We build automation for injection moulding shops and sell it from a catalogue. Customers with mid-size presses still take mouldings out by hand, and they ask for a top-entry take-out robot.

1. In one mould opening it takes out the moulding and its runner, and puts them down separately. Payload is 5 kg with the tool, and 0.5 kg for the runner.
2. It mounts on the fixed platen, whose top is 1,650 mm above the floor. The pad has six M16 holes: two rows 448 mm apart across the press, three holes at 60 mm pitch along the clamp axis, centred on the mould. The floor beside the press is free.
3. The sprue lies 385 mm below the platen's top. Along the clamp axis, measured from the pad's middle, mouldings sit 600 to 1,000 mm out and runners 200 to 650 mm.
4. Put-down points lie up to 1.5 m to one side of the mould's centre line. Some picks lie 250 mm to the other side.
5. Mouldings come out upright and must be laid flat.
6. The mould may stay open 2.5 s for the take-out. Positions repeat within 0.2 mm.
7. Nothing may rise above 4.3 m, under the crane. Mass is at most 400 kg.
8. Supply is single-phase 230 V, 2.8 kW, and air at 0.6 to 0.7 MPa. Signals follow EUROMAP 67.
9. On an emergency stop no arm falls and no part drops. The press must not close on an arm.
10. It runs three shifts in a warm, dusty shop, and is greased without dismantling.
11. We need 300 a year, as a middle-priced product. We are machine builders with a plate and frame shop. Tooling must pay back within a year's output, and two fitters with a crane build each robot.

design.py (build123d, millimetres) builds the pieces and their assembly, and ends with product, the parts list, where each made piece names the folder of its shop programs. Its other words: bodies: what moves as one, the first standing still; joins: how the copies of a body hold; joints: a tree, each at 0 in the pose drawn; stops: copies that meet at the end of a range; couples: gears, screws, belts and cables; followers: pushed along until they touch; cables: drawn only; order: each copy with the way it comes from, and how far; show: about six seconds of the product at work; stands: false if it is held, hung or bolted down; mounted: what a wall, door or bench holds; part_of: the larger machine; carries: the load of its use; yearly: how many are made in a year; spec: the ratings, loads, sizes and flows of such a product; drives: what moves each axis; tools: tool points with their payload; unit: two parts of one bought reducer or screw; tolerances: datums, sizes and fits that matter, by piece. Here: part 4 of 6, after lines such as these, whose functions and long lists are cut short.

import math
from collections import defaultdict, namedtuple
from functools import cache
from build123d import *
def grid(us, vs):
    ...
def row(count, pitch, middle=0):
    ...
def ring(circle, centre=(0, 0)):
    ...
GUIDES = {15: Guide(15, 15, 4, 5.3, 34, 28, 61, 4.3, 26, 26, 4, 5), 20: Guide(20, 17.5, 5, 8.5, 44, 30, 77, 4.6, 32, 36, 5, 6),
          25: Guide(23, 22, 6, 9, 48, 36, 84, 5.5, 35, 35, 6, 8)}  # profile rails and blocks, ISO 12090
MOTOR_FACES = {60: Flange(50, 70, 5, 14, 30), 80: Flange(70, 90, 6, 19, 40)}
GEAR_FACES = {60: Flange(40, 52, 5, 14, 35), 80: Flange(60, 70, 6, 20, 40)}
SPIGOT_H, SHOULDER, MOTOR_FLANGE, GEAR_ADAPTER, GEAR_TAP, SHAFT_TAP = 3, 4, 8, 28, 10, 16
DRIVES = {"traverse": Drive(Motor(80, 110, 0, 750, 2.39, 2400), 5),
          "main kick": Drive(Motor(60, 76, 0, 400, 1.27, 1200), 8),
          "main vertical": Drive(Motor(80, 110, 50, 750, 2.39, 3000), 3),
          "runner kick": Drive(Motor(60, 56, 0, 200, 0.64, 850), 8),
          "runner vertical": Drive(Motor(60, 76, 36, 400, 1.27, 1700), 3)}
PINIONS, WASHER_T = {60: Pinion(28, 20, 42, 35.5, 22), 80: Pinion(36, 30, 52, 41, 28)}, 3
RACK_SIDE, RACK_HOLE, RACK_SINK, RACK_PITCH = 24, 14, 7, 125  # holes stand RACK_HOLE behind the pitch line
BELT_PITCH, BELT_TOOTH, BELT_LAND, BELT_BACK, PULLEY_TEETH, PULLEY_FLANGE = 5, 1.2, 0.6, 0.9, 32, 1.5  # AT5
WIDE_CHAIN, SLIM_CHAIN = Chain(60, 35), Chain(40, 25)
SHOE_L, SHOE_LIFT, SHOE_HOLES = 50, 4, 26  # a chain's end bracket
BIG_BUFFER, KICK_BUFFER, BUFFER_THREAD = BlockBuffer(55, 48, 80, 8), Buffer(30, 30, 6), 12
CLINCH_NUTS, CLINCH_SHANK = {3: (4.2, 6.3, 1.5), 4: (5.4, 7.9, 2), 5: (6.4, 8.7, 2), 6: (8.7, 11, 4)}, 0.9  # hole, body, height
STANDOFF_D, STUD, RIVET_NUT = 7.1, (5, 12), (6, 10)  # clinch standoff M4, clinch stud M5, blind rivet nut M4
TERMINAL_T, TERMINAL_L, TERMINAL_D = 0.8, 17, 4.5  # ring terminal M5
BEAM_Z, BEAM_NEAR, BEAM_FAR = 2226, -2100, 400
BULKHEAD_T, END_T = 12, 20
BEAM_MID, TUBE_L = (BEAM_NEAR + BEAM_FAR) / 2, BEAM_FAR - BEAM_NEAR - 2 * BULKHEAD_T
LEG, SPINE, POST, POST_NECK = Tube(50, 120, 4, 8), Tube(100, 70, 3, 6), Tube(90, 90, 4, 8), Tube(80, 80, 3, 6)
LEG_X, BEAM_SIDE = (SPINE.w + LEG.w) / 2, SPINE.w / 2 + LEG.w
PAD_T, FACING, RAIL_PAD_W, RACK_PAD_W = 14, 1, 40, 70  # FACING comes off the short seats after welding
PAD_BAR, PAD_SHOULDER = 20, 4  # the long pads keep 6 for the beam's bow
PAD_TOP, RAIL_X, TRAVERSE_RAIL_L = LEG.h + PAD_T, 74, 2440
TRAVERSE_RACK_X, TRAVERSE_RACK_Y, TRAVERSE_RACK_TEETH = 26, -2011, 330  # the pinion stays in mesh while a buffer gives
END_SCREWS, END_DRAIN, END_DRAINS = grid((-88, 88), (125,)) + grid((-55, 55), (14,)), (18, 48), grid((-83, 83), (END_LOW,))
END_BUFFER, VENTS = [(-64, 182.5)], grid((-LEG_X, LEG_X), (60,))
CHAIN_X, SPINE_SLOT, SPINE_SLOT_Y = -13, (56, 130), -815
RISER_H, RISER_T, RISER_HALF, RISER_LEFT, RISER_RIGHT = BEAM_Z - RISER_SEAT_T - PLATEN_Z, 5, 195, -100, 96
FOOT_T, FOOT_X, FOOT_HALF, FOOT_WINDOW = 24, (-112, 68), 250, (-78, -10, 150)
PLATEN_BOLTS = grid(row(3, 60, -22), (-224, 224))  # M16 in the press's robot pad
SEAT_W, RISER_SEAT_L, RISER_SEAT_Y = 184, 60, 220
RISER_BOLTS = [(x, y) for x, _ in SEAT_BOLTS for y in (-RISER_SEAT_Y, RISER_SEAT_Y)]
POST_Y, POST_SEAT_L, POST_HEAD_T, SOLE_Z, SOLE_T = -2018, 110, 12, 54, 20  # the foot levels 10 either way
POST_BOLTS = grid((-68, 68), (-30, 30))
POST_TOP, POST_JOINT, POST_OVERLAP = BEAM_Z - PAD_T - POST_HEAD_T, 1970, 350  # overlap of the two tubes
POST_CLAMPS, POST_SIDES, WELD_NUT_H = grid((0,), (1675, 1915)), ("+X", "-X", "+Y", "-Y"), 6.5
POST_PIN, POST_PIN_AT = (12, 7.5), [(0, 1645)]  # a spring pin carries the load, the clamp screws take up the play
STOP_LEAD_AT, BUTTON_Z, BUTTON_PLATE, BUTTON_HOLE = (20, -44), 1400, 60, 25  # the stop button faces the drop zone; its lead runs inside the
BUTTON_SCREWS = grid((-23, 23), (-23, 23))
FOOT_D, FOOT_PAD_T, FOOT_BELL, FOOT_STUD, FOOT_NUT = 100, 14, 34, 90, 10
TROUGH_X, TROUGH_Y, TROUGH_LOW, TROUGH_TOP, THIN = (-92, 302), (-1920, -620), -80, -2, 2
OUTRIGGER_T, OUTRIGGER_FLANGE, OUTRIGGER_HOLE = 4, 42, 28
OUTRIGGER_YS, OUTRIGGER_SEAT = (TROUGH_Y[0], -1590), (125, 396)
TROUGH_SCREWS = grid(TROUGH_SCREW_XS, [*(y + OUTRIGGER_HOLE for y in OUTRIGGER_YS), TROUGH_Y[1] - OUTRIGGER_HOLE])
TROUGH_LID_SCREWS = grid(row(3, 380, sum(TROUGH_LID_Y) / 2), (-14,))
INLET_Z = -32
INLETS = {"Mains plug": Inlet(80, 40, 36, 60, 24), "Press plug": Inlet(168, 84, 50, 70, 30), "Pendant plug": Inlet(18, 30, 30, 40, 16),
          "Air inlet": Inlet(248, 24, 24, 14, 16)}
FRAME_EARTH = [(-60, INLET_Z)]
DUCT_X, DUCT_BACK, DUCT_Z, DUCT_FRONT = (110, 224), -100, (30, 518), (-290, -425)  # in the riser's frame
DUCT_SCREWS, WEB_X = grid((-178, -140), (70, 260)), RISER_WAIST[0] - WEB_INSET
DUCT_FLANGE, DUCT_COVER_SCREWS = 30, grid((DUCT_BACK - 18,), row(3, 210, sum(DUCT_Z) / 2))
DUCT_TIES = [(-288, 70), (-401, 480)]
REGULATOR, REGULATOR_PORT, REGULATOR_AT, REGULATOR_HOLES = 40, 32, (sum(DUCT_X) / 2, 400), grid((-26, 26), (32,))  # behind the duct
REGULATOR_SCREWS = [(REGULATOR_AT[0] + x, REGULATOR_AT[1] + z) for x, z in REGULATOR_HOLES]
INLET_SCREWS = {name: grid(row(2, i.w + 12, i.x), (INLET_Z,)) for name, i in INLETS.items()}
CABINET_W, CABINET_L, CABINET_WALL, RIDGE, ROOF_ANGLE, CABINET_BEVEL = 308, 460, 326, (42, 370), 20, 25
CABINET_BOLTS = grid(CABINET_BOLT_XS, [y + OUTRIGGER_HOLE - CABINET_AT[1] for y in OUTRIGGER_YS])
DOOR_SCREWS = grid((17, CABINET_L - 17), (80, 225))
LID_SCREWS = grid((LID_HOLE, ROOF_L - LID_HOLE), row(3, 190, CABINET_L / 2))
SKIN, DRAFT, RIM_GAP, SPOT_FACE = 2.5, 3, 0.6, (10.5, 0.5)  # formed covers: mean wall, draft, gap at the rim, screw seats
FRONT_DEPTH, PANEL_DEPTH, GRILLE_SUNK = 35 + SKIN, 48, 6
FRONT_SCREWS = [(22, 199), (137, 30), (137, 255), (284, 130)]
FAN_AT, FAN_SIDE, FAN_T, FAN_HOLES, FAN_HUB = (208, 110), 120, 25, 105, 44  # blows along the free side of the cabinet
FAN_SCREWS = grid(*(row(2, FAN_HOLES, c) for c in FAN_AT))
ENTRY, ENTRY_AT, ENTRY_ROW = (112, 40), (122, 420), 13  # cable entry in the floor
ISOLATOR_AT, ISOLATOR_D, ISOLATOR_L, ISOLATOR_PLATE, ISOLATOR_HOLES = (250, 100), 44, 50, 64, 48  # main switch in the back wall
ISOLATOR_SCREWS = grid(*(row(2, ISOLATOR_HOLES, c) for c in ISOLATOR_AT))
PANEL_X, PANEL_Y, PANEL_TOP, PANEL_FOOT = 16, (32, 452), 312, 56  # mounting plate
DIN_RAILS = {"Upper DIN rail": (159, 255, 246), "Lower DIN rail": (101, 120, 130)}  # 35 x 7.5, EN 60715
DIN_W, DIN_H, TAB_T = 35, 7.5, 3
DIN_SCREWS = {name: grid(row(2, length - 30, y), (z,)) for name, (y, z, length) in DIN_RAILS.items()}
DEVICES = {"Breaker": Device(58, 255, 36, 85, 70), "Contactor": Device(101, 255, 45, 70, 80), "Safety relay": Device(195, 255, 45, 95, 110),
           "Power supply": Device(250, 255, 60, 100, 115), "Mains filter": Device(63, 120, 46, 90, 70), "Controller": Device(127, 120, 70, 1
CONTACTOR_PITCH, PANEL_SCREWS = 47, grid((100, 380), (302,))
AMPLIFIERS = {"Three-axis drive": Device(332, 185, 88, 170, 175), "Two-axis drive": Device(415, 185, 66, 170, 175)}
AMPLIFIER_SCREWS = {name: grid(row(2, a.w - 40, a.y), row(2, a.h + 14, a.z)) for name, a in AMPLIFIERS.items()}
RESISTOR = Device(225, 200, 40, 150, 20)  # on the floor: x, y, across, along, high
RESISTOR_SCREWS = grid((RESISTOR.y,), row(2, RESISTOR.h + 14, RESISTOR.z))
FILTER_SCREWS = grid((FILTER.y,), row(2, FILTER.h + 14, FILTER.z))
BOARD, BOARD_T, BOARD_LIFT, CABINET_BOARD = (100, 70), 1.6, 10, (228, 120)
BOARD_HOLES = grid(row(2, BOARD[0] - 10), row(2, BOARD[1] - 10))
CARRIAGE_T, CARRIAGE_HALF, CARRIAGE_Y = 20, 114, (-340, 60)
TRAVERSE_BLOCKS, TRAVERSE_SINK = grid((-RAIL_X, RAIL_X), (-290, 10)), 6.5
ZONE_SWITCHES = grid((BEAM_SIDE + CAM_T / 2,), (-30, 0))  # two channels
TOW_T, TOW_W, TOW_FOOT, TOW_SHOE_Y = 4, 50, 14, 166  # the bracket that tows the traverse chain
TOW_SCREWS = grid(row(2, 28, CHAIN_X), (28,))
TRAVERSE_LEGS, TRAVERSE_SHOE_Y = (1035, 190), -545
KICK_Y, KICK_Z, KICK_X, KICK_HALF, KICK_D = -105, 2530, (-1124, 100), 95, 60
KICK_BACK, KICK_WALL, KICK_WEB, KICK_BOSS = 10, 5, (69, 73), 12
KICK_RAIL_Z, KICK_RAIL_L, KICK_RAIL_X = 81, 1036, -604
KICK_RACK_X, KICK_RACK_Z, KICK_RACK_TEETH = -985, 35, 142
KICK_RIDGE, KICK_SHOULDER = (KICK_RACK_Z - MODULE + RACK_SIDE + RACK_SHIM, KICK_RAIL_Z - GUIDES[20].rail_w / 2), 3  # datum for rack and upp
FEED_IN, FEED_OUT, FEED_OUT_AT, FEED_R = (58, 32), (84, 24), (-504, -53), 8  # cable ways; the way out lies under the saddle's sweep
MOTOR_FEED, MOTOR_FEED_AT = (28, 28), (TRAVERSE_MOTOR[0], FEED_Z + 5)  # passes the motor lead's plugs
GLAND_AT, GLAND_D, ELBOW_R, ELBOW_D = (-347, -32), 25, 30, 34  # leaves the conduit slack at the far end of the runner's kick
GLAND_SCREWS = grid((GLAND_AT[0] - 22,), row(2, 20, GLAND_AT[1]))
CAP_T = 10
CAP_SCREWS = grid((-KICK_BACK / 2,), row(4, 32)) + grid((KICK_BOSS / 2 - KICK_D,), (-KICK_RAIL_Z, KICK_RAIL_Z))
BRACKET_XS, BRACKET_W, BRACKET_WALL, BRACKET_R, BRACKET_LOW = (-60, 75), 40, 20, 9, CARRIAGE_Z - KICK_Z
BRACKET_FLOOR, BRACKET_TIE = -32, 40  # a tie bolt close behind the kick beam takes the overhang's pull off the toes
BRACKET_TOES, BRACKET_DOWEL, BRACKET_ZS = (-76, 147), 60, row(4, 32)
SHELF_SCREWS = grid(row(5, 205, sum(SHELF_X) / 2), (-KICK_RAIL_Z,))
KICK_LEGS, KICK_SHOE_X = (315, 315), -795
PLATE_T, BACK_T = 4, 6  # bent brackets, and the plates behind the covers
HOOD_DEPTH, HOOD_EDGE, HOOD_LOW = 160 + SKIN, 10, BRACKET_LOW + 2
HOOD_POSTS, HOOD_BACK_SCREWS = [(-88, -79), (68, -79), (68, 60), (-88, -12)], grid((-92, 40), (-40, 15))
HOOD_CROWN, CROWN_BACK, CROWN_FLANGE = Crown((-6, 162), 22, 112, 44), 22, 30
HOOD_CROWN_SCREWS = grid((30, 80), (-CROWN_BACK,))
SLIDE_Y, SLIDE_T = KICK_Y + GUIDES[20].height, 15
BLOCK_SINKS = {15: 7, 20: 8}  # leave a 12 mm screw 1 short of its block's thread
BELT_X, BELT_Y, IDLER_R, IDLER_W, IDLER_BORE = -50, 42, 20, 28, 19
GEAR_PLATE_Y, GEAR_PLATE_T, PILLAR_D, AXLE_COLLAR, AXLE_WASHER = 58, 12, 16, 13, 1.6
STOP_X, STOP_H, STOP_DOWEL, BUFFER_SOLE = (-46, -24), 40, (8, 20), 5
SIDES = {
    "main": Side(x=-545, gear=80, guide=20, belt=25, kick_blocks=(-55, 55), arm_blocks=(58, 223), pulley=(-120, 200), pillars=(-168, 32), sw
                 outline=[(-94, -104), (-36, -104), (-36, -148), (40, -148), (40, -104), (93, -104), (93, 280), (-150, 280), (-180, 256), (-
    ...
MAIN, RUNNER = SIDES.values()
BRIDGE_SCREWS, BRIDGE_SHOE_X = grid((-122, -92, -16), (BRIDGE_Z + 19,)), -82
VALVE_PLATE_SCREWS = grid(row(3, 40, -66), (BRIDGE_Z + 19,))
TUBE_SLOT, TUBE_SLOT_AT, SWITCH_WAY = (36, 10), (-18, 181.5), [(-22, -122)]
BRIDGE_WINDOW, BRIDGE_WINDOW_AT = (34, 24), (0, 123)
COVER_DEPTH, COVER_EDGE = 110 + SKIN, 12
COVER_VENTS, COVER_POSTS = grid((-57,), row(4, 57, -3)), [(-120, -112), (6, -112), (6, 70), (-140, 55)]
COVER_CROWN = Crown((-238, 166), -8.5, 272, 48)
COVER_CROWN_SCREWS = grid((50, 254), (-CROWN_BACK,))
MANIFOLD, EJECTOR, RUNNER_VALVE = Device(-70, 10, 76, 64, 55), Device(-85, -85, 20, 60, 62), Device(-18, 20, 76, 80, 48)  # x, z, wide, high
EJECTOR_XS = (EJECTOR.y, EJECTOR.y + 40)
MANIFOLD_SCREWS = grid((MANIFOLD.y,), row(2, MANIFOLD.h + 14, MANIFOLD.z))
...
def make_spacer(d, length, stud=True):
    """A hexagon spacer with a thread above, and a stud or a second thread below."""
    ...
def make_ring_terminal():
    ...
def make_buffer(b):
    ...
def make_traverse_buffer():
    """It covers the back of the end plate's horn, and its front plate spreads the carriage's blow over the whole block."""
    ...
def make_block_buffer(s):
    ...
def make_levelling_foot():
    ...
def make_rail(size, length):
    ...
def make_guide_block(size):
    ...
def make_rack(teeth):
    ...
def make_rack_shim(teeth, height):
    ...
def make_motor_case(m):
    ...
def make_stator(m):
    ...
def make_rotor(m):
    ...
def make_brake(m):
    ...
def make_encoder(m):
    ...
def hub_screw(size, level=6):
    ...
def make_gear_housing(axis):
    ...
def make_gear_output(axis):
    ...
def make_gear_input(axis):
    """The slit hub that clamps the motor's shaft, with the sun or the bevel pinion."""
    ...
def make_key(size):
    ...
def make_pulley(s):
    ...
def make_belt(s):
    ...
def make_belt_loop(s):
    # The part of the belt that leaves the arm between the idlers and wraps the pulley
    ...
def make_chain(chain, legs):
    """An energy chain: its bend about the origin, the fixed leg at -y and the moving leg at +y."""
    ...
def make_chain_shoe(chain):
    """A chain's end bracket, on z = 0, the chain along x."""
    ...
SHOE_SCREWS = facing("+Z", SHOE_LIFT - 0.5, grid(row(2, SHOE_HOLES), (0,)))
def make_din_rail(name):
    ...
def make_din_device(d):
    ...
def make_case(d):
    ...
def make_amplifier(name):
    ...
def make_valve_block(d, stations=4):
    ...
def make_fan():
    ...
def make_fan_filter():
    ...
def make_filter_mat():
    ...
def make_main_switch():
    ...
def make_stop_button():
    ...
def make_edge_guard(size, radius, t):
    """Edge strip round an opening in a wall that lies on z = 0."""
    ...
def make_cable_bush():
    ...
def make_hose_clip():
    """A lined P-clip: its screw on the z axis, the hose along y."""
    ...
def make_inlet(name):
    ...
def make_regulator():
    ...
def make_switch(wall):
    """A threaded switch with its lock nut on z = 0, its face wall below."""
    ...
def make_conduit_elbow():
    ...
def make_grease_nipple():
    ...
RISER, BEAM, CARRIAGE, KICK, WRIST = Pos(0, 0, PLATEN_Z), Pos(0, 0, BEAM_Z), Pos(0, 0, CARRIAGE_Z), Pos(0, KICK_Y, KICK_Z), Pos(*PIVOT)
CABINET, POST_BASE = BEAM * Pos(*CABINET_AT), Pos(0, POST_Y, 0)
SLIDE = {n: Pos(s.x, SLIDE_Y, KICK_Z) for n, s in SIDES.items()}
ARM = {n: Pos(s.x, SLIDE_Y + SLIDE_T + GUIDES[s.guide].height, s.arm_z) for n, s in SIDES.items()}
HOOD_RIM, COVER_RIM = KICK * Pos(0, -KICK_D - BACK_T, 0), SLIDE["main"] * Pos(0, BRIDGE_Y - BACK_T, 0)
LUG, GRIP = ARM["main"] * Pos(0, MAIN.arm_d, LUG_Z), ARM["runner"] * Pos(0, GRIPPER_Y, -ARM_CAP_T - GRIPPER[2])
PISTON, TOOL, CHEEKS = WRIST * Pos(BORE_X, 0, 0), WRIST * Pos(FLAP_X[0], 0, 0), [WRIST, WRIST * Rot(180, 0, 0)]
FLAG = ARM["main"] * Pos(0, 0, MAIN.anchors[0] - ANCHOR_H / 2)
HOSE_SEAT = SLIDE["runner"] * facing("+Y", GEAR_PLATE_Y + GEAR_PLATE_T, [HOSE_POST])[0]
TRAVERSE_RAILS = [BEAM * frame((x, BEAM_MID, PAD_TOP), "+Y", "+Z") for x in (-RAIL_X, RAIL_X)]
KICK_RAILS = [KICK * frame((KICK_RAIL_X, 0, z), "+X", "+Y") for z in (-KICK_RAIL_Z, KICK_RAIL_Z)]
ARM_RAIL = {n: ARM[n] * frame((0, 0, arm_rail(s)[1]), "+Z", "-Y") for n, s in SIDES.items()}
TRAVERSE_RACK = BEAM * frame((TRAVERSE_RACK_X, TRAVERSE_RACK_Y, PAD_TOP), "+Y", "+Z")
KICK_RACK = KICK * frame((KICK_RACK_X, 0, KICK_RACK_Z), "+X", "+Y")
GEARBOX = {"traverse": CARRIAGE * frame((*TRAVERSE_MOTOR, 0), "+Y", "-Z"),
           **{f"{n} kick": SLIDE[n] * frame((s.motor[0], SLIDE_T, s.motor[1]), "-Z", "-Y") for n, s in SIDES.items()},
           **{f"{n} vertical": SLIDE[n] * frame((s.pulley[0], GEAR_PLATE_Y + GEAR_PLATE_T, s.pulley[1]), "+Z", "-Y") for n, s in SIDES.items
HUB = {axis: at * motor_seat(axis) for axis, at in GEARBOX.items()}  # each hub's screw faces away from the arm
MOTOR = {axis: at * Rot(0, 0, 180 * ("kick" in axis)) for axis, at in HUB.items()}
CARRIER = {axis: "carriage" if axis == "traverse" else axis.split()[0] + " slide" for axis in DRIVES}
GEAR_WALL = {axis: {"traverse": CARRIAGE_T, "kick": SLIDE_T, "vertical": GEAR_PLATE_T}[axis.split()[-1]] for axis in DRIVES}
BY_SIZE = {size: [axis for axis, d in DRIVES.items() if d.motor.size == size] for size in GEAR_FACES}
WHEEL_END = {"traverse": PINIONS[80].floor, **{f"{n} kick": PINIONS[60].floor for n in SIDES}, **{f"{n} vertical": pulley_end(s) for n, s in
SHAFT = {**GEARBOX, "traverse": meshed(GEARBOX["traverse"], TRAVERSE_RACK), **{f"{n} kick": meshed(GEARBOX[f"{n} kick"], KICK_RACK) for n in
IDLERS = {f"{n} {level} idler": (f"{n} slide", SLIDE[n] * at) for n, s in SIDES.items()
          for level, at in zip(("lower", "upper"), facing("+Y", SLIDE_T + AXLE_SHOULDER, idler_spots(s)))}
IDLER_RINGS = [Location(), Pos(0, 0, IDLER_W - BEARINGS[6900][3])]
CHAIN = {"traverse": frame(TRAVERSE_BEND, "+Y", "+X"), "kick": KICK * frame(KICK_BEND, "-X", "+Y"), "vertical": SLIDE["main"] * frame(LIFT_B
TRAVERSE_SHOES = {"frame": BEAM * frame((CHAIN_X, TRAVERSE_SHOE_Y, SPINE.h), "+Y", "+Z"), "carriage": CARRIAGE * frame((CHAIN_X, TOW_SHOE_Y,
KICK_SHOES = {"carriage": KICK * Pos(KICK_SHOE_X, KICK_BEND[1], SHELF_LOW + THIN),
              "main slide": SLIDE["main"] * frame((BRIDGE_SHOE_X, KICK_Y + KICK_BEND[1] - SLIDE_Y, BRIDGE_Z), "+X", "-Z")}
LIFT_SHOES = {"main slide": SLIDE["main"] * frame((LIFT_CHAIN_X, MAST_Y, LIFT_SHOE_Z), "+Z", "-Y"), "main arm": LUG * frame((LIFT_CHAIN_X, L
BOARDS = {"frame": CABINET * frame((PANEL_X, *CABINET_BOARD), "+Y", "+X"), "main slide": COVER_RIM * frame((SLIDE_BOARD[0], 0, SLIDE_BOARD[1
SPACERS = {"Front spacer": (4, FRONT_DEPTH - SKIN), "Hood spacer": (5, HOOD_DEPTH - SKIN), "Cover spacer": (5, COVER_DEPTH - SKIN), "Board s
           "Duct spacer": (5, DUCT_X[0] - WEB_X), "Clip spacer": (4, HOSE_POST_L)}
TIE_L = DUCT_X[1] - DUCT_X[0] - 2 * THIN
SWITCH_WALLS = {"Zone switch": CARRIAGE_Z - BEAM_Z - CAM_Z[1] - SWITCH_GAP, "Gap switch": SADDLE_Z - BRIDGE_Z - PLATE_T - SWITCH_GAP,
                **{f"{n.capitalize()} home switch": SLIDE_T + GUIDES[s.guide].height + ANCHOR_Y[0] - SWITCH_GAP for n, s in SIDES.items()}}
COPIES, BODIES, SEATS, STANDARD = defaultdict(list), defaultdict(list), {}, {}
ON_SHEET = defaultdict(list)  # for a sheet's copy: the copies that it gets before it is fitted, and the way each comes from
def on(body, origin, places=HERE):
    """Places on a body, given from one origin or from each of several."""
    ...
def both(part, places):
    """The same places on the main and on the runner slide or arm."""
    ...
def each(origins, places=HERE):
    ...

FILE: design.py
def put(name, piece, seats):
    """Copies of a piece in their places; their names and bodies are kept for the product."""
    SEATS[name] = seats
    for body, _ in seats:
        COPIES[name].append(f"{name}-{len(COPIES[name]) + 1}")
        BODIES[body].append(COPIES[name][-1])
    return [at * piece for _, at in seats]


def on_sheets(name, piece, kind, lift=0):
    """A piece at every clinch place of one kind; studs and standoffs come through the sheet from behind."""
    copies, side = [], 1 if kind in CLINCH_NUTS or lift else -1
    for sheet, kinds in CLINCHED.items():
        for body, at in on(*SEATS[sheet][0], kinds.get(kind, [])):
            copies += put(name, piece, [(body, at * Pos(0, 0, lift))])
            ON_SHEET[f"{sheet}-1"].append((COPIES[name][-1], [round(side * v, 4) for v in at.z_axis.direction]))
    return copies


def screws(name, d, length, seats, standard="ISO4762"):
    STANDARD[name] = f"{standard} M{d}x{length}"
    return put(name, make_screw(standard, d, length), seats)


def buttons(name, d, length, seats):
    return screws(name, d, length, seats, "ISO7380")


def rail_screws(size, length):
    return facing("+Z", GUIDES[size].rail_h - GUIDES[size].sink, grid(rail_holes(length), (0,)))


def rack_screws(teeth):
    return facing("+Z", RACK_SIDE - RACK_SINK, grid(rack_holes(teeth), (-RACK_HOLE,)))


def gear_screws(*axes):
    return [seat for a in axes for size in [DRIVES[a].motor.size]
            for seat in on(CARRIER[a], GEARBOX[a], facing("+Z", GEAR_WALL[a] - gear_sink(size, GEAR_WALL[a]), ring(GEAR_FACES[size].circle)))]


def motor_screws(size):
    return [seat for a in BY_SIZE[size] for seat in on(CARRIER[a], MOTOR[a], facing("-Z", -MOTOR_FLANGE, ring(MOTOR_FACES[size].circle)))]


def shafts(axes, past_wheel=None):
    return [(f"{a} shaft", SHAFT[a] if past_wheel is None else SHAFT[a] * Pos(0, 0, WHEEL_END[a] + past_wheel)) for a in axes]


def servo(axis, part):
    """One part of an axis's motor or gearbox."""
    m, fixed, turning = DRIVES[axis].motor, CARRIER[axis], f"{axis} rotor"
    make, of, body, at = {"motor": (make_motor_case, m, fixed, MOTOR), "stator": (make_stator, m, fixed, MOTOR), "rotor": (make_rotor, m, turning, MOTOR),
                          "brake": (make_brake, m, fixed, MOTOR), "encoder": (make_encoder, m, fixed, MOTOR), "gearbox": (make_gear_housing, axis, fixed, GEARBOX),
                          "gear input": (make_gear_input, axis, turning, HUB), "gear output": (make_gear_output, axis, f"{axis} shaft", SHAFT)}[part]
    return put(f"{axis.capitalize()} {part}", make(of), [(body, at[axis])])


def on_panel(device, *shifts):
    return on("frame", CABINET, facing("+X", PANEL_X, [(device[0] + shift, device[1]) for shift in (0, *shifts)]))


if __name__ == "__main__":
    assembly = Compound(children=[
        *put("Riser foot", make_riser_foot(), on("frame", RISER)),  # Riser foot
        *put("Riser shell", make_riser_shell(), on("frame", RISER)),  # Riser shell
        *put("Riser web", make_riser_web(), on("frame", RISER)),  # Riser web
        *put("Riser head", make_riser_head(), on("frame", RISER * Pos(0, 0, RISER_H - PAD_T))),  # Riser head
        *screws("Platen bolt", 16, 50, on("frame", RISER, facing("+Z", FOOT_T, PLATEN_BOLTS))),  # Platen bolt
        *put("Beam spine", make_beam_spine(), on("frame", BEAM * Pos(0, BEAM_MID, SPINE.h / 2))),  # Beam spine
        *put("Beam leg", make_beam_leg(), on("frame", BEAM, [Pos(x, BEAM_MID, LEG.h / 2) for x in (-LEG_X, LEG_X)])),  # Beam leg
        *put("Rail pad", make_rail_pad(), on("frame", BEAM * Pos(-RAIL_X, BEAM_MID, LEG.h))),  # Rail pad
        *put("Rack pad", make_rack_pad(), on("frame", BEAM * Pos(RAIL_X, BEAM_MID, LEG.h))),  # Rack pad
        *put("Bulkhead", make_bulkhead(), on("frame", BEAM, [Pos(0, BEAM_NEAR, 0), Pos(0, BEAM_FAR - BULKHEAD_T, 0)])),  # Bulkhead
        *put("Riser seat", make_riser_seat(), on("frame", BEAM, [Pos(0, y, 0) for y in (-RISER_SEAT_Y, RISER_SEAT_Y)])),  # Riser seat
        *put("Post seat", make_post_seat(), on("frame", BEAM * POST_BASE)),  # Post seat
        *put("Zone cam", make_zone_cam(), on("frame", BEAM * Pos(BEAM_SIDE, 0, 0))),  # Zone cam
        *screws("Beam bolt", 12, 30, on("frame", RISER, facing("-Z", RISER_H - PAD_T, RISER_BOLTS))),  # Beam bolt
        *put("Post", make_post(), on("frame", POST_BASE)),  # Post
        *put("Post neck", make_post_neck(), on("frame", POST_BASE)),  # Post neck
        *put("Post pin", make_ring(*POST_PIN, POST.w), on("frame", POST_BASE, facing("+Y", -POST.w / 2, POST_PIN_AT))),  # Post pin
        *put("Weld nut", make_nut(8, 14, WELD_NUT_H), on("frame", POST_BASE, post_clamps(POST.w / 2))),  # Weld nut
        *screws("Post clamp screw", 8, 12, on("frame", POST_BASE, post_clamps(POST_NECK.w / 2 + 12))),  # Post clamp screw
        *put("Post head", make_post_head(), on("frame", POST_BASE * Pos(0, 0, POST_TOP))),  # Post head
        *put("Post sole", make_post_sole(), on("frame", POST_BASE * Pos(0, 0, SOLE_Z))),  # Post sole
        *put("Levelling foot", make_levelling_foot(), on("frame", POST_BASE)),  # Levelling foot
        *put("Foot pad", make_ring(FOOT_D - 4, 0, FOOT_PAD_T), on("frame", POST_BASE)),  # Foot pad
        *put("Foot nut", make_nut(20, 30, FOOT_NUT), on("frame", POST_BASE * Pos(0, 0, SOLE_Z - FOOT_NUT))),  # Foot nut
        *screws("Post bolt", 10, 25, on("frame", POST_BASE, facing("-Z", POST_TOP, POST_BOLTS))),  # Post bolt
        *put("Stop button", make_stop_button(), on("frame", POST_BASE * BUTTON)),  # Stop button
        *screws("Button screw", 4, 8, on("frame", POST_BASE * BUTTON, facing("+Z", TAB_T, BUTTON_SCREWS))),  # Button screw
        *put("Traverse rail", make_rail(25, TRAVERSE_RAIL_L), on("frame", TRAVERSE_RAILS)),  # Traverse rail
        *screws("Traverse rail screw", 6, 25, on("frame", TRAVERSE_RAILS, rail_screws(25, TRAVERSE_RAIL_L))),  # Traverse rail screw
        *put("Traverse rack", make_rack(TRAVERSE_RACK_TEETH), on("frame", TRAVERSE_RACK)),  # Traverse rack
        *put("Traverse shim", make_rack_shim(TRAVERSE_RACK_TEETH, PAD_SHOULDER), on("frame", TRAVERSE_RACK)),  # Traverse shim
        *screws("Rack screw", 6, 30, on("frame", TRAVERSE_RACK, rack_screws(TRAVERSE_RACK_TEETH)) + on("carriage", KICK_RACK, rack_screws(KICK_RACK_TEETH))),  # Rack screw
        *put("End plate", make_end_plate(), on("frame", BEAM, [Pos(0, BEAM_NEAR - END_T, 0), Pos(0, BEAM_FAR, 0)])),  # End plate
        *screws("End plate screw", 8, 30, on("frame", BEAM, facing("-Y", BEAM_NEAR - END_T, END_SCREWS + END_BUFFER) + facing("+Y", BEAM_FAR + END_T, END_SCREWS + END_BUFFER))),  # End plate screw
        *put("Traverse buffer", make_traverse_buffer(), on("frame", BEAM, facing("+Y", BEAM_NEAR, END_BUFFER) + facing("-Y", BEAM_FAR, END_BUFFER))),  # Traverse buffer

        *put("Front outrigger", make_front_outrigger(), on("frame", BEAM * Pos(0, OUTRIGGER_YS[0], 0))),  # Front outrigger
        *put("Rear outrigger", make_rear_outrigger(), on("frame", BEAM * Pos(0, OUTRIGGER_YS[1], 0))),  # Rear outrigger
        *put("Inlet plate", make_inlet_plate(), on("frame", BEAM * Pos(0, TROUGH_Y[1], 0))),  # Inlet plate
        *put("Trough", make_trough(), on("frame", BEAM)),  # Trough
        *buttons("Trough screw", 5, 10, on("frame", BEAM, facing("-Z", TROUGH_LOW, TROUGH_SCREWS))),  # Trough screw
        *put("Trough lid", make_trough_lid(), on("frame", BEAM)),  # Trough lid
        *buttons("Trough lid screw", 4, 8, on("frame", BEAM, facing("+X", TROUGH_X[1] + THIN, TROUGH_LID_SCREWS))),  # Trough lid screw
        *put("Mains plug", make_inlet("Mains plug"), on("frame", BEAM, facing("+Y", TROUGH_Y[1], [(INLETS["Mains plug"].x, INLET_Z)]))),  # Mains plug
        *put("Press plug", make_inlet("Press plug"), on("frame", BEAM, facing("+Y", TROUGH_Y[1], [(INLETS["Press plug"].x, INLET_Z)]))),  # Press plug
        *put("Pendant plug", make_inlet("Pendant plug"), on("frame", BEAM, facing("+Y", TROUGH_Y[1], [(INLETS["Pendant plug"].x, INLET_Z)]))),  # Pendant plug
        *put("Air inlet", make_inlet("Air inlet"), on("frame", BEAM, facing("+Y", TROUGH_Y[1], [(INLETS["Air inlet"].x, INLET_Z)]))),  # Air inlet
        *put("Frame terminal", make_ring_terminal(), on("frame", BEAM, facing("-Y", TROUGH_Y[1] - OUTRIGGER_T, FRAME_EARTH))),  # Frame terminal
        *screws("Earth screw", 4, 6, on("frame", BEAM, facing("-Y", TROUGH_Y[1] - OUTRIGGER_T - TERMINAL_T, FRAME_EARTH))),  # Earth screw
        *screws("Inlet screw", 4, 8, on("frame", BEAM, facing("+Y", TROUGH_Y[1] + TAB_T, sum(INLET_SCREWS.values(), [])))),  # Inlet screw
        *put("Duct spacer", make_spacer(*SPACERS["Duct spacer"]), on("frame", RISER, facing("+X", WEB_X, DUCT_SCREWS))),  # Duct spacer
        *put("Drop duct", make_drop_duct(), on("frame", RISER)),  # Drop duct
        *buttons("Duct screw", 5, 10, on("frame", RISER, facing("+X", DUCT_X[0] + THIN, DUCT_SCREWS))),  # Duct screw
        *put("Duct tie", make_spacer(5, TIE_L, stud=False), on("frame", RISER, facing("+X", DUCT_X[0] + THIN, DUCT_TIES))),  # Duct tie
        *buttons("Duct tie screw", 5, 10, on("frame", RISER, facing("-X", DUCT_X[0], DUCT_TIES))),  # Duct tie screw
        *put("Duct cover", make_duct_cover(), on("frame", RISER)),  # Duct cover
        *buttons("Duct cover screw", 5, 8, on("frame", RISER, facing("+X", DUCT_X[1], DUCT_COVER_SCREWS + DUCT_TIES))),  # Duct cover screw
        *put("Air regulator", make_regulator(), on("frame", RISER, facing("+Y", DUCT_BACK, [REGULATOR_AT]))),  # Air regulator
        *screws("Regulator screw", 4, 8, on("frame", RISER, facing("+Y", DUCT_BACK + TAB_T, REGULATOR_SCREWS))),  # Regulator screw

        *put("Cabinet body", make_cabinet_body(), on("frame", CABINET)),  # Cabinet body
        *put("Cabinet front wall", make_cabinet_front_wall(), on("frame", CABINET)),  # Cabinet front wall
        *put("Cabinet back wall", make_cabinet_back_wall(), on("frame", CABINET)),  # Cabinet back wall
        *put("Mounting plate", make_mounting_plate(), on("frame", CABINET)),  # Mounting plate
        *screws("Cabinet bolt", 6, 12, on("frame", CABINET, facing("+Z", 2 * THIN, CABINET_BOLTS[:2]) + facing("+Z", THIN, CABINET_BOLTS[2:]))),  # Cabinet bolt
        *screws("Panel screw", 4, 8, on("frame", CABINET, facing("+X", PANEL_X, PANEL_SCREWS))),  # Panel screw
        *put("Entry grommet", make_edge_guard(ENTRY, 6, THIN), on("frame", CABINET * Pos(*ENTRY_AT, 0))),  # Entry grommet
        *put("Spine grommet", make_edge_guard(SPINE_SLOT, 10, SPINE.wall), on("frame", BEAM, [Pos(CHAIN_X, SPINE_SLOT_Y, z) for z in (0, SPINE.h - SPINE.wall)])),  # Spine grommet
        *put("Upper DIN rail", make_din_rail("Upper DIN rail"), on_panel(DIN_RAILS["Upper DIN rail"])),  # Upper DIN rail
        *put("Lower DIN rail", make_din_rail("Lower DIN rail"), on_panel(DIN_RAILS["Lower DIN rail"])),  # Lower DIN rail
        *buttons("DIN rail screw", 4, 8, on("frame", CABINET, facing("+X", PANEL_X + 1, sum(DIN_SCREWS.values(), [])))),  # DIN rail screw
        *put("Breaker", make_din_device(DEVICES["Breaker"]), on_panel(DEVICES["Breaker"])),  # Breaker
        *put("Contactor", make_din_device(DEVICES["Contactor"]), on_panel(DEVICES["Contactor"], CONTACTOR_PITCH)),  # Contactor
        *put("Safety relay", make_din_device(DEVICES["Safety relay"]), on_panel(DEVICES["Safety relay"])),  # Safety relay
        *put("Power supply", make_din_device(DEVICES["Power supply"]), on_panel(DEVICES["Power supply"])),  # Power supply
        *put("Mains filter", make_din_device(DEVICES["Mains filter"]), on_panel(DEVICES["Mains filter"])),  # Mains filter
        *put("Controller", make_din_device(DEVICES["Controller"]), on_panel(DEVICES["Controller"])),  # Controller
        *put("Three-axis drive", make_amplifier("Three-axis drive"), on_panel(AMPLIFIERS["Three-axis drive"])),  # Three-axis drive
        *put("Two-axis drive", make_amplifier("Two-axis drive"), on_panel(AMPLIFIERS["Two-axis drive"])),  # Two-axis drive
        *screws("Drive screw", 4, 8, on("frame", CABINET, facing("+X", PANEL_X + TAB_T, sum(AMPLIFIER_SCREWS.values(), [])))),  # Drive screw
        *put("Braking resistor", make_case(RESISTOR), on("frame", CABINET, facing("+Z", THIN, [RESISTOR[:2]]))),  # Braking resistor
        *screws("Resistor screw", 4, 8, on("frame", CABINET, facing("+Z", THIN + TAB_T, RESISTOR_SCREWS))),  # Resistor screw
        *put("Fan", make_fan(), on("frame", CABINET, facing("+Y", THIN, [FAN_AT]))),  # Fan
        *screws("Fan screw", 4, 30, on("frame", CABINET, facing("+Y", THIN + FAN_T, FAN_SCREWS))),  # Fan screw
        *put("Fan filter", make_fan_filter(), on("frame", CABINET, facing("-Y", 0, [FAN_AT]))),  # Fan filter
        *put("Filter mat", make_filter_mat(), on("frame", CABINET, facing("-Y", 0, [FAN_AT]))),  # Filter mat
        *screws("Filter screw", 4, 8, on("frame", CABINET, facing("-Y", -TAB_T, FILTER_SCREWS))),  # Filter screw
        *put("Main switch", make_main_switch(), on("frame", CABINET, facing("+Y", CABINET_L, [ISOLATOR_AT]))),  # Main switch
        *screws("Main switch screw", 4, 8, on("frame", CABINET, facing("+Y", CABINET_L + TAB_T, ISOLATOR_SCREWS))),  # Main switch screw
        *put("Board spacer", make_spacer(*SPACERS["Board spacer"]), each(BOARDS, facing("+Z", 0, BOARD_HOLES))),  # Board spacer
        *put("IO board", make_io_board(), each(BOARDS, facing("+Z", BOARD_LIFT))),  # IO board
        *screws("Board screw", 3, 6, each(BOARDS, facing("+Z", BOARD_LIFT + BOARD_T, BOARD_HOLES))),  # Board screw
        *put("Front spacer", make_spacer(*SPACERS["Front spacer"]), on("frame", CABINET, facing("-Y", 0, FRONT_SCREWS))),  # Front spacer
        *put("Cabinet front", make_cabinet_front(), on("frame", CABINET)),  # Cabinet front
        *buttons("Front screw", 4, 8, on("frame", CABINET, facing("-Y", SPOT_FACE[1] - FRONT_DEPTH, FRONT_SCREWS))),  # Front screw
        *put("Cabinet door", make_cabinet_door(), on("frame", CABINET)),  # Cabinet door
        *buttons("Door screw", 4, 8, on("frame", CABINET, facing("+X", CABINET_W, DOOR_SCREWS))),  # Door screw
        *put("Cabinet lid", make_cabinet_lid(), on("frame", CABINET * ROOF)),  # Cabinet lid
        *buttons("Lid screw", 4, 8, on("frame", CABINET * ROOF, facing("+Z", THIN, LID_SCREWS))),  # Lid screw

        *put("Traverse block", make_guide_block(25), on("carriage", BEAM, [frame((*at, PAD_TOP), "+Y", "+Z") for at in TRAVERSE_BLOCKS])),  # Traverse block
        *put("Carriage plate", make_carriage_plate(), on("carriage", CARRIAGE)),  # Carriage plate
        *screws("Carriage screw", 6, 20, on("carriage", CARRIAGE, facing("+Z", -TRAVERSE_SINK, block_holes(25, TRAVERSE_BLOCKS)))),  # Carriage screw
        *put("Zone switch", make_switch(SWITCH_WALLS["Zone switch"]), on("carriage", CARRIAGE, facing("+Z", 0, ZONE_SWITCHES))),  # Zone switch
        *put("Tow bracket", make_tow_bracket(), on("carriage", CARRIAGE)),  # Tow bracket
        *screws("Tow screw", 5, 16, on("carriage", CARRIAGE, facing("+Z", TOW_T, TOW_SCREWS))),  # Tow screw
        *put("Bracket dowel", make_dowel(6, 20), on("carriage", KICK, facing("+Z", BRACKET_LOW - 10, grid(BRACKET_XS, (BRACKET_DOWEL,))))),  # Bracket dowel
        *put("Kick bracket", make_kick_bracket(), on("carriage", KICK, [Pos(x, 0, 0) for x in BRACKET_XS])),  # Kick bracket
        *screws("Bracket bolt", 10, 35, on("carriage", KICK, facing("+Z", -KICK_HALF, grid(BRACKET_XS, BRACKET_TOES)))),  # Bracket bolt
        *screws("Tie bolt", 12, 100, on("carriage", KICK, facing("+Z", BRACKET_FLOOR, grid(BRACKET_XS, (BRACKET_TIE,))))),  # Tie bolt
        *put("Kick beam", make_kick_beam(), on("carriage", KICK)),  # Kick beam
        *screws("Kick beam bolt", 10, 30, on("carriage", KICK, facing("-Y", -KICK_BACK, grid(BRACKET_XS, BRACKET_ZS)))),  # Kick beam bolt
        *put("Kick rail", make_rail(20, KICK_RAIL_L), on("carriage", KICK_RAILS)),  # Kick rail
        *screws("Kick rail screw", 5, 20, on("carriage", KICK_RAILS, rail_screws(20, KICK_RAIL_L))),  # Kick rail screw
        *put("Kick rack", make_rack(KICK_RACK_TEETH), on("carriage", KICK_RACK)),  # Kick rack
        *put("Kick shim", make_rack_shim(KICK_RACK_TEETH, KICK_SHOULDER), on("carriage", KICK_RACK)),  # Kick shim
        *put("Kick cap", make_kick_cap(), on("carriage", KICK, [Pos(KICK_X[0] - CAP_T, 0, 0), Pos(KICK_X[1], 0, 0)])),  # Kick cap
        *buttons("Kick cap screw", 5, 20, on("carriage", KICK, facing("-X", KICK_X[0] - CAP_T, CAP_SCREWS) + facing("+X", KICK_X[1] + CAP_T, CAP_SCREWS))),  # Kick cap screw
        *put("Kick buffer", make_buffer(KICK_BUFFER), [seat for n in SIDES for seat in on(f"{n} slide", SLIDE[n], buffer_seats(n))]),  # Kick buffer
        *put("Chain shelf", make_chain_shelf(), on("carriage", KICK)),  # Chain shelf
        *buttons("Shelf screw", 5, 12, on("carriage", KICK, facing("-Y", -KICK_D - THIN, SHELF_SCREWS))),  # Shelf screw
        *put("Conduit elbow", make_conduit_elbow(), on("carriage", KICK * Pos(*GLAND_AT, KICK_HALF))),  # Conduit elbow
        *screws("Elbow screw", 4, 8, on("carriage", KICK, facing("+Z", KICK_HALF + TAB_T, GLAND_SCREWS))),  # Elbow screw
        *put("Hood back", make_hood_back(), on("carriage", HOOD_RIM)),  # Hood back
        *screws("Hood back screw", 4, 12, on("carriage", HOOD_RIM, facing("-Y", 0, HOOD_BACK_SCREWS))),  # Hood back screw
        *put("Motor grommet", make_edge_guard(MOTOR_FEED, FEED_R, BACK_T + KICK_WALL), on("carriage", HOOD_RIM, facing("+Y", 0, [MOTOR_FEED_AT]))),  # Motor grommet
        *put("Feed grommet", make_edge_guard(FEED_OUT, FEED_R, KICK_WALL), on("carriage", KICK, facing("+Y", -KICK_D, [FEED_OUT_AT]))),  # Feed grommet
        *put("Hood spacer", make_spacer(*SPACERS["Hood spacer"]), on("carriage", HOOD_RIM, facing("-Y", 0, HOOD_POSTS))),  # Hood spacer
        *put("Hood", make_hood(), on("carriage", HOOD_RIM)),  # Hood
        *buttons("Hood screw", 5, 8, on("carriage", HOOD_RIM, facing("-Y", SPOT_FACE[1] - HOOD_DEPTH, HOOD_POSTS))),  # Hood screw
        *put("Hood crown", make_hood_crown(), on("carriage", HOOD_RIM * crown_frame(HOOD_CROWN))),  # Hood crown
        *buttons("Hood crown screw", 4, 8, on("carriage", HOOD_RIM * crown_frame(HOOD_CROWN), facing("+Y", BACK_T + THIN, HOOD_CROWN_SCREWS))),  # Hood crown screw

        *servo("traverse", "motor"),  # Traverse motor
        *servo("traverse", "stator"),  # Traverse stator
        *servo("traverse", "rotor"),  # Traverse rotor
        *servo("traverse", "encoder"),  # Traverse encoder
        *servo("traverse", "gearbox"),  # Traverse gearbox
        *servo("traverse", "gear input"),  # Traverse gear input
        *servo("traverse", "gear output"),  # Traverse gear output
        *servo("main kick", "motor"),  # Main kick motor
        *servo("main kick", "stator"),  # Main kick stator
        *servo("main kick", "rotor"),  # Main kick rotor
        *servo("main kick", "encoder"),  # Main kick encoder
        *servo("main kick", "gearbox"),  # Main kick gearbox
        *servo("main kick", "gear input"),  # Main kick gear input
        *servo("main kick", "gear output"),  # Main kick gear output
        *servo("main vertical", "motor"),  # Main vertical motor
        *servo("main vertical", "stator"),  # Main vertical stator
        *servo("main vertical", "rotor"),  # Main vertical rotor
        *servo("main vertical", "brake"),  # Main vertical brake
        *servo("main vertical", "encoder"),  # Main vertical encoder
        *servo("main vertical", "gearbox"),  # Main vertical gearbox
        *servo("main vertical", "gear input"),  # Main vertical gear input
        *servo("main vertical", "gear output"),  # Main vertical gear output
        *servo("runner kick", "motor"),  # Runner kick motor
        *servo("runner kick", "stator"),  # Runner kick stator
        *servo("runner kick", "rotor"),  # Runner kick rotor
        *servo("runner kick", "encoder"),  # Runner kick encoder
        *servo("runner kick", "gearbox"),  # Runner kick gearbox
        *servo("runner kick", "gear input"),  # Runner kick gear input
        *servo("runner kick", "gear output"),  # Runner kick gear output
        *servo("runner vertical", "motor"),  # Runner vertical motor
        *servo("runner vertical", "stator"),  # Runner vertical stator
        *servo("runner vertical", "rotor"),  # Runner vertical rotor
        *servo("runner vertical", "brake"),  # Runner vertical brake
        *servo("runner vertical", "encoder"),  # Runner vertical encoder
        *servo("runner vertical", "gearbox"),  # Runner vertical gearbox
        *servo("runner vertical", "gear input"),  # Runner vertical gear input
        *servo("runner vertical", "gear output"),  # Runner vertical gear output
        *screws("Large motor screw", 6, 16, motor_screws(80)),  # Large motor screw
        *screws("Small motor screw", 5, 16, motor_screws(60)),  # Small motor screw
        *screws("Hub screw", 4, 12, [seat for a, d in DRIVES.items() for seat in on(f"{a} rotor", HUB[a], hub_screw(d.motor.size))]),  # Hub screw
        *screws("Traverse gear screw", 6, gear_screw(80, CARRIAGE_T), gear_screws("traverse")),  # Traverse gear screw
        *screws("Kick gear screw", 5, gear_screw(60, SLIDE_T), gear_screws("main kick", "runner kick")),  # Kick gear screw
        *screws("Main gear screw", 6, gear_screw(80, GEAR_PLATE_T), gear_screws("main vertical")),  # Main gear screw
        *screws("Runner gear screw", 5, gear_screw(60, GEAR_PLATE_T), gear_screws("runner vertical")),  # Runner gear screw
        *put("Large key", make_key(80), shafts(BY_SIZE[80])),  # Large key
        *put("Small key", make_key(60), shafts(BY_SIZE[60])),  # Small key
        *put("Traverse pinion", make_traverse_pinion(), shafts(["traverse"])),  # Traverse pinion
        *put("Kick pinion", make_kick_pinion(), shafts(["main kick", "runner kick"])),  # Kick pinion
        *put("Main pulley", make_pulley(MAIN), shafts(["main vertical"])),  # Main pulley
        *put("Runner pulley", make_pulley(RUNNER), shafts(["runner vertical"])),  # Runner pulley
        *put("Large end washer", make_large_end_washer(), shafts(BY_SIZE[80], 0)),  # Large end washer
        *put("Small end washer", make_small_end_washer(), shafts(BY_SIZE[60], 0)),  # Small end washer
        *screws("Large end screw", 6, 16, shafts(BY_SIZE[80], WASHER_T)),  # Large end screw
        *screws("Small end screw", 5, 16, shafts(BY_SIZE[60], WASHER_T)),  # Small end screw

        *put("Kick block", make_guide_block(20), both("slide", lambda s: facing("+Y", -GUIDES[20].height, kick_block_spots(s)))),  # Kick block
        *put("Main slide plate", make_main_slide_plate(), on("main slide", SLIDE["main"])),  # Main slide plate
        *put("Runner slide plate", make_runner_slide_plate(), on("runner slide", SLIDE["runner"])),  # Runner slide plate
        *screws("Kick block screw", 5, 12, both("slide", lambda s: facing("+Y", SLIDE_T - BLOCK_SINKS[20], block_holes(20, kick_block_spots(s), upright=False)))),  # Kick block screw
        *put("Main arm block", make_guide_block(20), on("main slide", SLIDE["main"], [frame((0, SLIDE_T + GUIDES[20].height, z), "+Z", "-Y") for z in MAIN.arm_blocks])),  # Main arm block
        *put("Runner arm block", make_guide_block(15), on("runner slide", SLIDE["runner"], [frame((0, SLIDE_T + GUIDES[15].height, z), "+Z", "-Y") for z in RUNNER.arm_blocks])),  # Runner arm block

        *screws("Main block screw", 5, 12, on("main slide", SLIDE["main"], facing("-Y", BLOCK_SINKS[20], block_holes(20, grid((0,), MAIN.arm_blocks))))),  # Main block screw
        *screws("Runner block screw", 4, 12, on("runner slide", SLIDE["runner"], facing("-Y", BLOCK_SINKS[15], block_holes(15, grid((0,), RUNNER.arm_blocks))))),  # Runner block screw
        *put("Main stop bar", make_main_stop_bar(), on("main slide", SLIDE["main"])),  # Main stop bar
        *put("Runner stop bar", make_runner_stop_bar(), on("runner slide", SLIDE["runner"])),  # Runner stop bar
        *screws("Stop bar screw", 6, 50, both("slide", lambda s: facing("+Y", SLIDE_T + STOP_H, stop_spots(s, s.stop.screws)))),  # Stop bar screw
        *put("Stop bar dowel", make_dowel(*STOP_DOWEL), both("slide", lambda s: facing("+Y", SLIDE_T - STOP_DOWEL[1] / 2, stop_spots(s, s.stop.dowels)))),  # Stop bar dowel
        *put("Main arm buffer", make_block_buffer(MAIN), on("main slide", SLIDE["main"], stop_faces(MAIN))),  # Main arm buffer
        *put("Runner arm buffer", make_block_buffer(RUNNER), on("runner slide", SLIDE["runner"], stop_faces(RUNNER))),  # Runner arm buffer
        *screws("Buffer screw", 6, 16, both("slide", lambda s: stop_faces(s, BUFFER_SOLE))),  # Buffer screw
        *put("Main home switch", make_switch(SWITCH_WALLS["Main home switch"]), on("main slide", SLIDE["main"], facing("-Y", 0, [MAIN.switch]))),  # Main home switch
        *put("Runner home switch", make_switch(SWITCH_WALLS["Runner home switch"]), on("runner slide", SLIDE["runner"], facing("-Y", 0, [RUNNER.switch]))),  # Runner home switch
        *put("Idler axle", make_idler_axle(), both("slide", lambda s: facing("+Y", SLIDE_T, idler_spots(s)))),  # Idler axle
        *put("Idler", make_idler(), [(name, at) for name, (_, at) in IDLERS.items()]),  # Idler
        *put("Idler inner ring", make_inner_ring(6900), [(slide, at * ring_at) for slide, at in IDLERS.values() for ring_at in IDLER_RINGS]),  # Idler inner ring
        *put("Idler outer ring", make_outer_ring(6900), [(name, at * ring_at) for name, (_, at) in IDLERS.items() for ring_at in IDLER_RINGS]),  # Idler outer ring
        *put("Idler washer", make_ring(12, 6.4, AXLE_WASHER), both("slide", lambda s: facing("+Y", SLIDE_T + AXLE_L, idler_spots(s)))),  # Idler washer
        *put("Pillar", make_pillar(), both("slide", lambda s: facing("+Y", SLIDE_T, pillar_spots(s)))),  # Pillar
        *put("Main gear plate", make_main_gear_plate(), on("main slide", SLIDE["main"] * Pos(0, GEAR_PLATE_Y, 0))),  # Main gear plate
        *put("Runner gear plate", make_runner_gear_plate(), on("runner slide", SLIDE["runner"] * Pos(0, GEAR_PLATE_Y, 0))),  # Runner gear plate
        *screws("Gear plate bolt", 6, 65, both("slide", lambda s: facing("+Y", GEAR_PLATE_Y + GEAR_PLATE_T, idler_spots(s) + pillar_spots(s)))),  # Gear plate bolt
        *put("Clip spacer", make_spacer(*SPACERS["Clip spacer"]), on("runner slide", HOSE_SEAT)),  # Clip spacer
        *put("Hose clip", make_hose_clip(), on("runner slide", HOSE_SEAT, facing("+Z", HOSE_POST_L))),  # Hose clip
        *screws("Clip screw", 4, 8, on("runner slide", HOSE_SEAT, facing("+Z", HOSE_POST_L + HOSE_CLIP_T))),  # Clip screw
        *put("Main belt", make_belt(MAIN), on("main arm", ARM["main"])),  # Main belt
        *put("Main belt loop", make_belt_loop(MAIN), on("main slide", SLIDE["main"])),  # Main belt loop
        *put("Runner belt", make_belt(RUNNER), on("runner arm", ARM["runner"])),  # Runner belt
        *put("Runner belt loop", make_belt_loop(RUNNER), on("runner slide", SLIDE["runner"])),  # Runner belt loop

        *put("Bridge", make_bridge(), on("main slide", SLIDE["main"])),  # Bridge
        *screws("Bridge screw", 5, 12, on("main slide", SLIDE["main"], facing("-Y", -PLATE_T, BRIDGE_SCREWS))),  # Bridge screw
        *put("Valve plate", make_valve_plate(), on("main slide", COVER_RIM)),  # Valve plate
        *screws("Valve plate screw", 5, 12, on("main slide", COVER_RIM, facing("-Y", 0, VALVE_PLATE_SCREWS))),  # Valve plate screw
        *put("Tube grommet", make_edge_guard(TUBE_SLOT, TUBE_SLOT[1] / 2, BACK_T), on("main slide", COVER_RIM, facing("+Y", 0, [TUBE_SLOT_AT]))),  # Tube grommet
        *put("Window grommet", make_edge_guard(BRIDGE_WINDOW, 8, BACK_T), on("main slide", COVER_RIM, facing("+Y", 0, [BRIDGE_WINDOW_AT]))),  # Window grommet
        *put("Valve manifold", make_valve_block(MANIFOLD), on("main slide", COVER_RIM, facing("-Y", 0, [MANIFOLD[:2]]))),  # Valve manifold
        *put("Vacuum ejector", make_case(EJECTOR), on("main slide", COVER_RIM, facing("-Y", 0, grid(EJECTOR_XS, (EJECTOR.z,))))),  # Vacuum ejector
        *screws("Valve screw", 4, 8, on("main slide", COVER_RIM, facing("-Y", -TAB_T, MANIFOLD_SCREWS + EJECTOR_SCREWS))
                + on("runner slide", SLIDE["runner"], facing("-Y", SADDLE_Y - TAB_T, RUNNER_VALVE_SCREWS))),  # Valve screw
        *put("Cover spacer", make_spacer(*SPACERS["Cover spacer"]), on("main slide", COVER_RIM, facing("-Y", 0, COVER_POSTS))),  # Cover spacer
        *put("Slide cover", make_slide_cover(), on("main slide", COVER_RIM)),  # Slide cover
        *buttons("Cover screw", 5, 8, on("main slide", COVER_RIM, facing("-Y", SPOT_FACE[1] - COVER_DEPTH, COVER_POSTS))),  # Cover screw
        *put("Slide crown", make_slide_crown(), on("main slide", COVER_RIM * crown_frame(COVER_CROWN))),  # Slide crown
        *buttons("Slide crown screw", 4, 8, on("main slide", COVER_RIM * crown_frame(COVER_CROWN), facing("+Y", BACK_T + THIN, COVER_CROWN_SCREWS))),  # Slide crown screw
        *put("Chain mast", make_chain_mast(), on("main slide", SLIDE["main"])),  # Chain mast
        *screws("Mast screw", 5, 12, on("main slide", SLIDE["main"], facing("+Y", SLIDE_T + PLATE_T, MAST_SCREWS))),  # Mast screw
        *put("Mast spar", make_mast_spar(), on("main slide", SLIDE["main"])),  # Mast spar
        *screws("Spar screw", 5, 16, on("main slide", SLIDE["main"], facing("-X", MAST_X[1], SPAR_SCREWS))),  # Spar screw
        *screws("Spar bolt", 8, 30, on("main slide", SLIDE["main"], facing("-Y", SPAR_SINK, [SPAR_AT]))),  # Spar bolt
        *put("Saddle", make_saddle(), on("runner slide", SLIDE["runner"])),  # Saddle
        *screws("Saddle screw", 5, 12, on("runner slide", SLIDE["runner"], facing("+Y", SLIDE_T - SADDLE_SINK, SADDLE_SCREWS))),  # Saddle screw
        *put("Runner valve", make_valve_block(RUNNER_VALVE), on("runner slide", SLIDE["runner"], facing("-Y", SADDLE_Y, [RUNNER_VALVE[:2]]))),  # Runner valve
        *put("Junction box", make_case(JUNCTION), on("runner slide", SLIDE["runner"], facing("+Z", SADDLE_Z, [JUNCTION[:2]]))),  # Junction box
        *screws("Junction screw", 4, 8, on("runner slide", SLIDE["runner"], facing("+Z", SADDLE_Z + TAB_T, JUNCTION_SCREWS))),  # Junction screw
        *put("Gap switch", make_switch(SWITCH_WALLS["Gap switch"]), on("runner slide", SLIDE["runner"], facing("+Z", SADDLE_Z, GAP_SWITCH))),  # Gap switch

        *put("Traverse chain", make_chain(WIDE_CHAIN, TRAVERSE_LEGS), on("traverse chain", CHAIN["traverse"])),  # Traverse chain
        *put("Kick chain", make_chain(WIDE_CHAIN, KICK_LEGS), on("kick chain", CHAIN["kick"])),  # Kick chain
        *put("Vertical chain", make_chain(SLIM_CHAIN, LIFT_LEGS), on("vertical chain", CHAIN["vertical"])),  # Vertical chain
        *put("Traverse chain end", make_chain_shoe(WIDE_CHAIN), each(TRAVERSE_SHOES)),  # Traverse chain end
        *put("Kick chain end", make_chain_shoe(WIDE_CHAIN), each(KICK_SHOES)),  # Kick chain end
        *put("Vertical chain end", make_chain_shoe(SLIM_CHAIN), each(LIFT_SHOES)),  # Vertical chain end
        *put("Rivet nut", make_ring(RIVET_NUT[0], 4, RIVET_NUT[1]), on("frame", TRAVERSE_SHOES["frame"], facing("-Z", 0, grid(row(2, SHOE_HOLES), (0,))))),  # Rivet nut
        *screws("Spine chain screw", 4, 16, on("frame", TRAVERSE_SHOES["frame"], SHOE_SCREWS), "ISO10642"),  # Spine chain screw
        *screws("Chain screw", 4, 8, on("carriage", TRAVERSE_SHOES["carriage"], SHOE_SCREWS) + each(KICK_SHOES, SHOE_SCREWS), "ISO10642"),  # Chain screw
        *screws("Upright chain screw", 4, 10, each(LIFT_SHOES, SHOE_SCREWS), "ISO10642"),  # Upright chain screw

        *put("Main arm", make_main_arm(), on("main arm", ARM["main"])),  # Main arm
        *put("Runner arm", make_runner_arm(), on("runner arm", ARM["runner"])),  # Runner arm
        *put("Main arm rail", make_rail(20, arm_rail(MAIN)[0]), on("main arm", ARM_RAIL["main"])),  # Main arm rail
        *put("Runner arm rail", make_rail(15, arm_rail(RUNNER)[0]), on("runner arm", ARM_RAIL["runner"])),  # Runner arm rail
        *screws("Main rail screw", 5, 20, on("main arm", ARM_RAIL["main"], rail_screws(20, arm_rail(MAIN)[0]))),  # Main rail screw
        *screws("Runner rail screw", 4, 20, on("runner arm", ARM_RAIL["runner"], rail_screws(15, arm_rail(RUNNER)[0]))),  # Runner rail screw
        *put("Belt anchor", make_belt_anchor(), both("arm", lambda s: [Pos(0, 0, z) for z in s.anchors])),  # Belt anchor
        *screws("Anchor screw", 6, 25, both("arm", lambda s: facing("-Y", ANCHOR_Y[0] + ANCHOR_SINK, anchor_spots(s)))),  # Anchor screw
        *put("Belt clamp", make_belt_clamp(), both("arm", lambda s: [Pos(BELT_X - BELT_BACK, 0, z) for z in s.anchors])),  # Belt clamp
        *screws("Clamp screw", 4, 16, both("arm", lambda s: [Pos(0, 0, z) * at for z in s.anchors for at in facing("-X", BELT_X - BELT_BACK - CLAMP_T, CLAMP_SCREWS)])),  # Clamp screw
        *put("Home flag", make_home_flag(), on("main arm", FLAG)),  # Home flag
        *screws("Flag screw", 5, 12, on("main arm", FLAG, facing("-Z", -THIN, FLAG_SCREWS))),  # Flag screw
        *put("Main arm cap", make_main_arm_cap(), on("main arm", ARM["main"] * Pos(0, 0, MAIN.arm_l))),  # Main arm cap
        *put("Runner arm cap", make_runner_arm_cap(), on("runner arm", ARM["runner"] * Pos(0, 0, RUNNER.arm_l))),  # Runner arm cap
        *screws("Arm cap screw", 5, 20, both("arm", lambda s: facing("+Z", s.arm_l + ARM_CAP_T, arm_end_spots(s)))),  # Arm cap screw
        *screws("Tension screw", 5, 25, both("arm", lambda s: facing("+Z", s.arm_l + ARM_CAP_T, ANCHOR_END))),  # Tension screw
        *put("Jack screw", make_set_screw(8, JACK_L), both("arm", lambda s: facing("+Z", s.anchors[1] + ANCHOR_H / 2 + JACK_L, ANCHOR_JACK))),  # Jack screw
        *put("Cable grommet", make_cable_bush(), on("frame", POST_BASE, NECK_WAY) + on("main slide", COVER_RIM, facing("-Y", 0, SWITCH_WAY))
             + on("main arm", ARM["main"], facing("+Y", MAIN.arm_d, [(0, HOSE_IN_Z)])) + both("arm", lambda s: facing("+Y", s.arm_d, [(0, HOSE_OUT_Z)]))
             + on("runner arm", ARM["runner"], facing("+Z", RUNNER.arm_l + ARM_CAP_T, [(0, HOSE_Y)]))
             + on("frame", BEAM, [at for y in OUTRIGGER_YS for at in facing("-Y", y, [STOP_LEAD_AT])])),  # Cable grommet
        *put("Chain lug", make_chain_lug(), on("main arm", LUG)),  # Chain lug
        *buttons("Lug screw", 4, 12, on("main arm", LUG, facing("+Y", LUG_T, LUG_SCREWS))),  # Lug screw

        *put("Wrist flange", make_wrist_flange(), on("main arm", WRIST * Pos(0, 0, WRIST_Z[1]))),  # Wrist flange
        *screws("Flange screw", 5, 20, on("main arm", WRIST, facing("-Z", WRIST_Z[1] + FLANGE_SINK, ARM_ON_FLANGE))),  # Flange screw
        *put("Wrist body", make_wrist_body(), on("main arm", WRIST)),  # Wrist body
        *screws("Wrist bolt", 6, 25, on("main arm", WRIST, facing("+Z", WRIST_Z[1] + FLANGE_T, WRIST_BOLTS))),  # Wrist bolt
        *put("Wrist piston", make_wrist_piston(), on("wrist piston", PISTON)),  # Wrist piston
        *put("Wrist rack", make_wrist_rack(), on("wrist piston", PISTON)),  # Wrist rack
        *screws("Piston screw", 6, 20, on("wrist piston", PISTON, facing("+Z", PISTON_Z[1] - PISTON_SINK))),  # Piston screw
        *put("Rack bush", make_rack_bush(), on("main arm", PISTON)),  # Rack bush
        *put("Grease nipple", make_grease_nipple(), on("main arm", WRIST, facing("-X", WRIST_X[0]))),  # Grease nipple
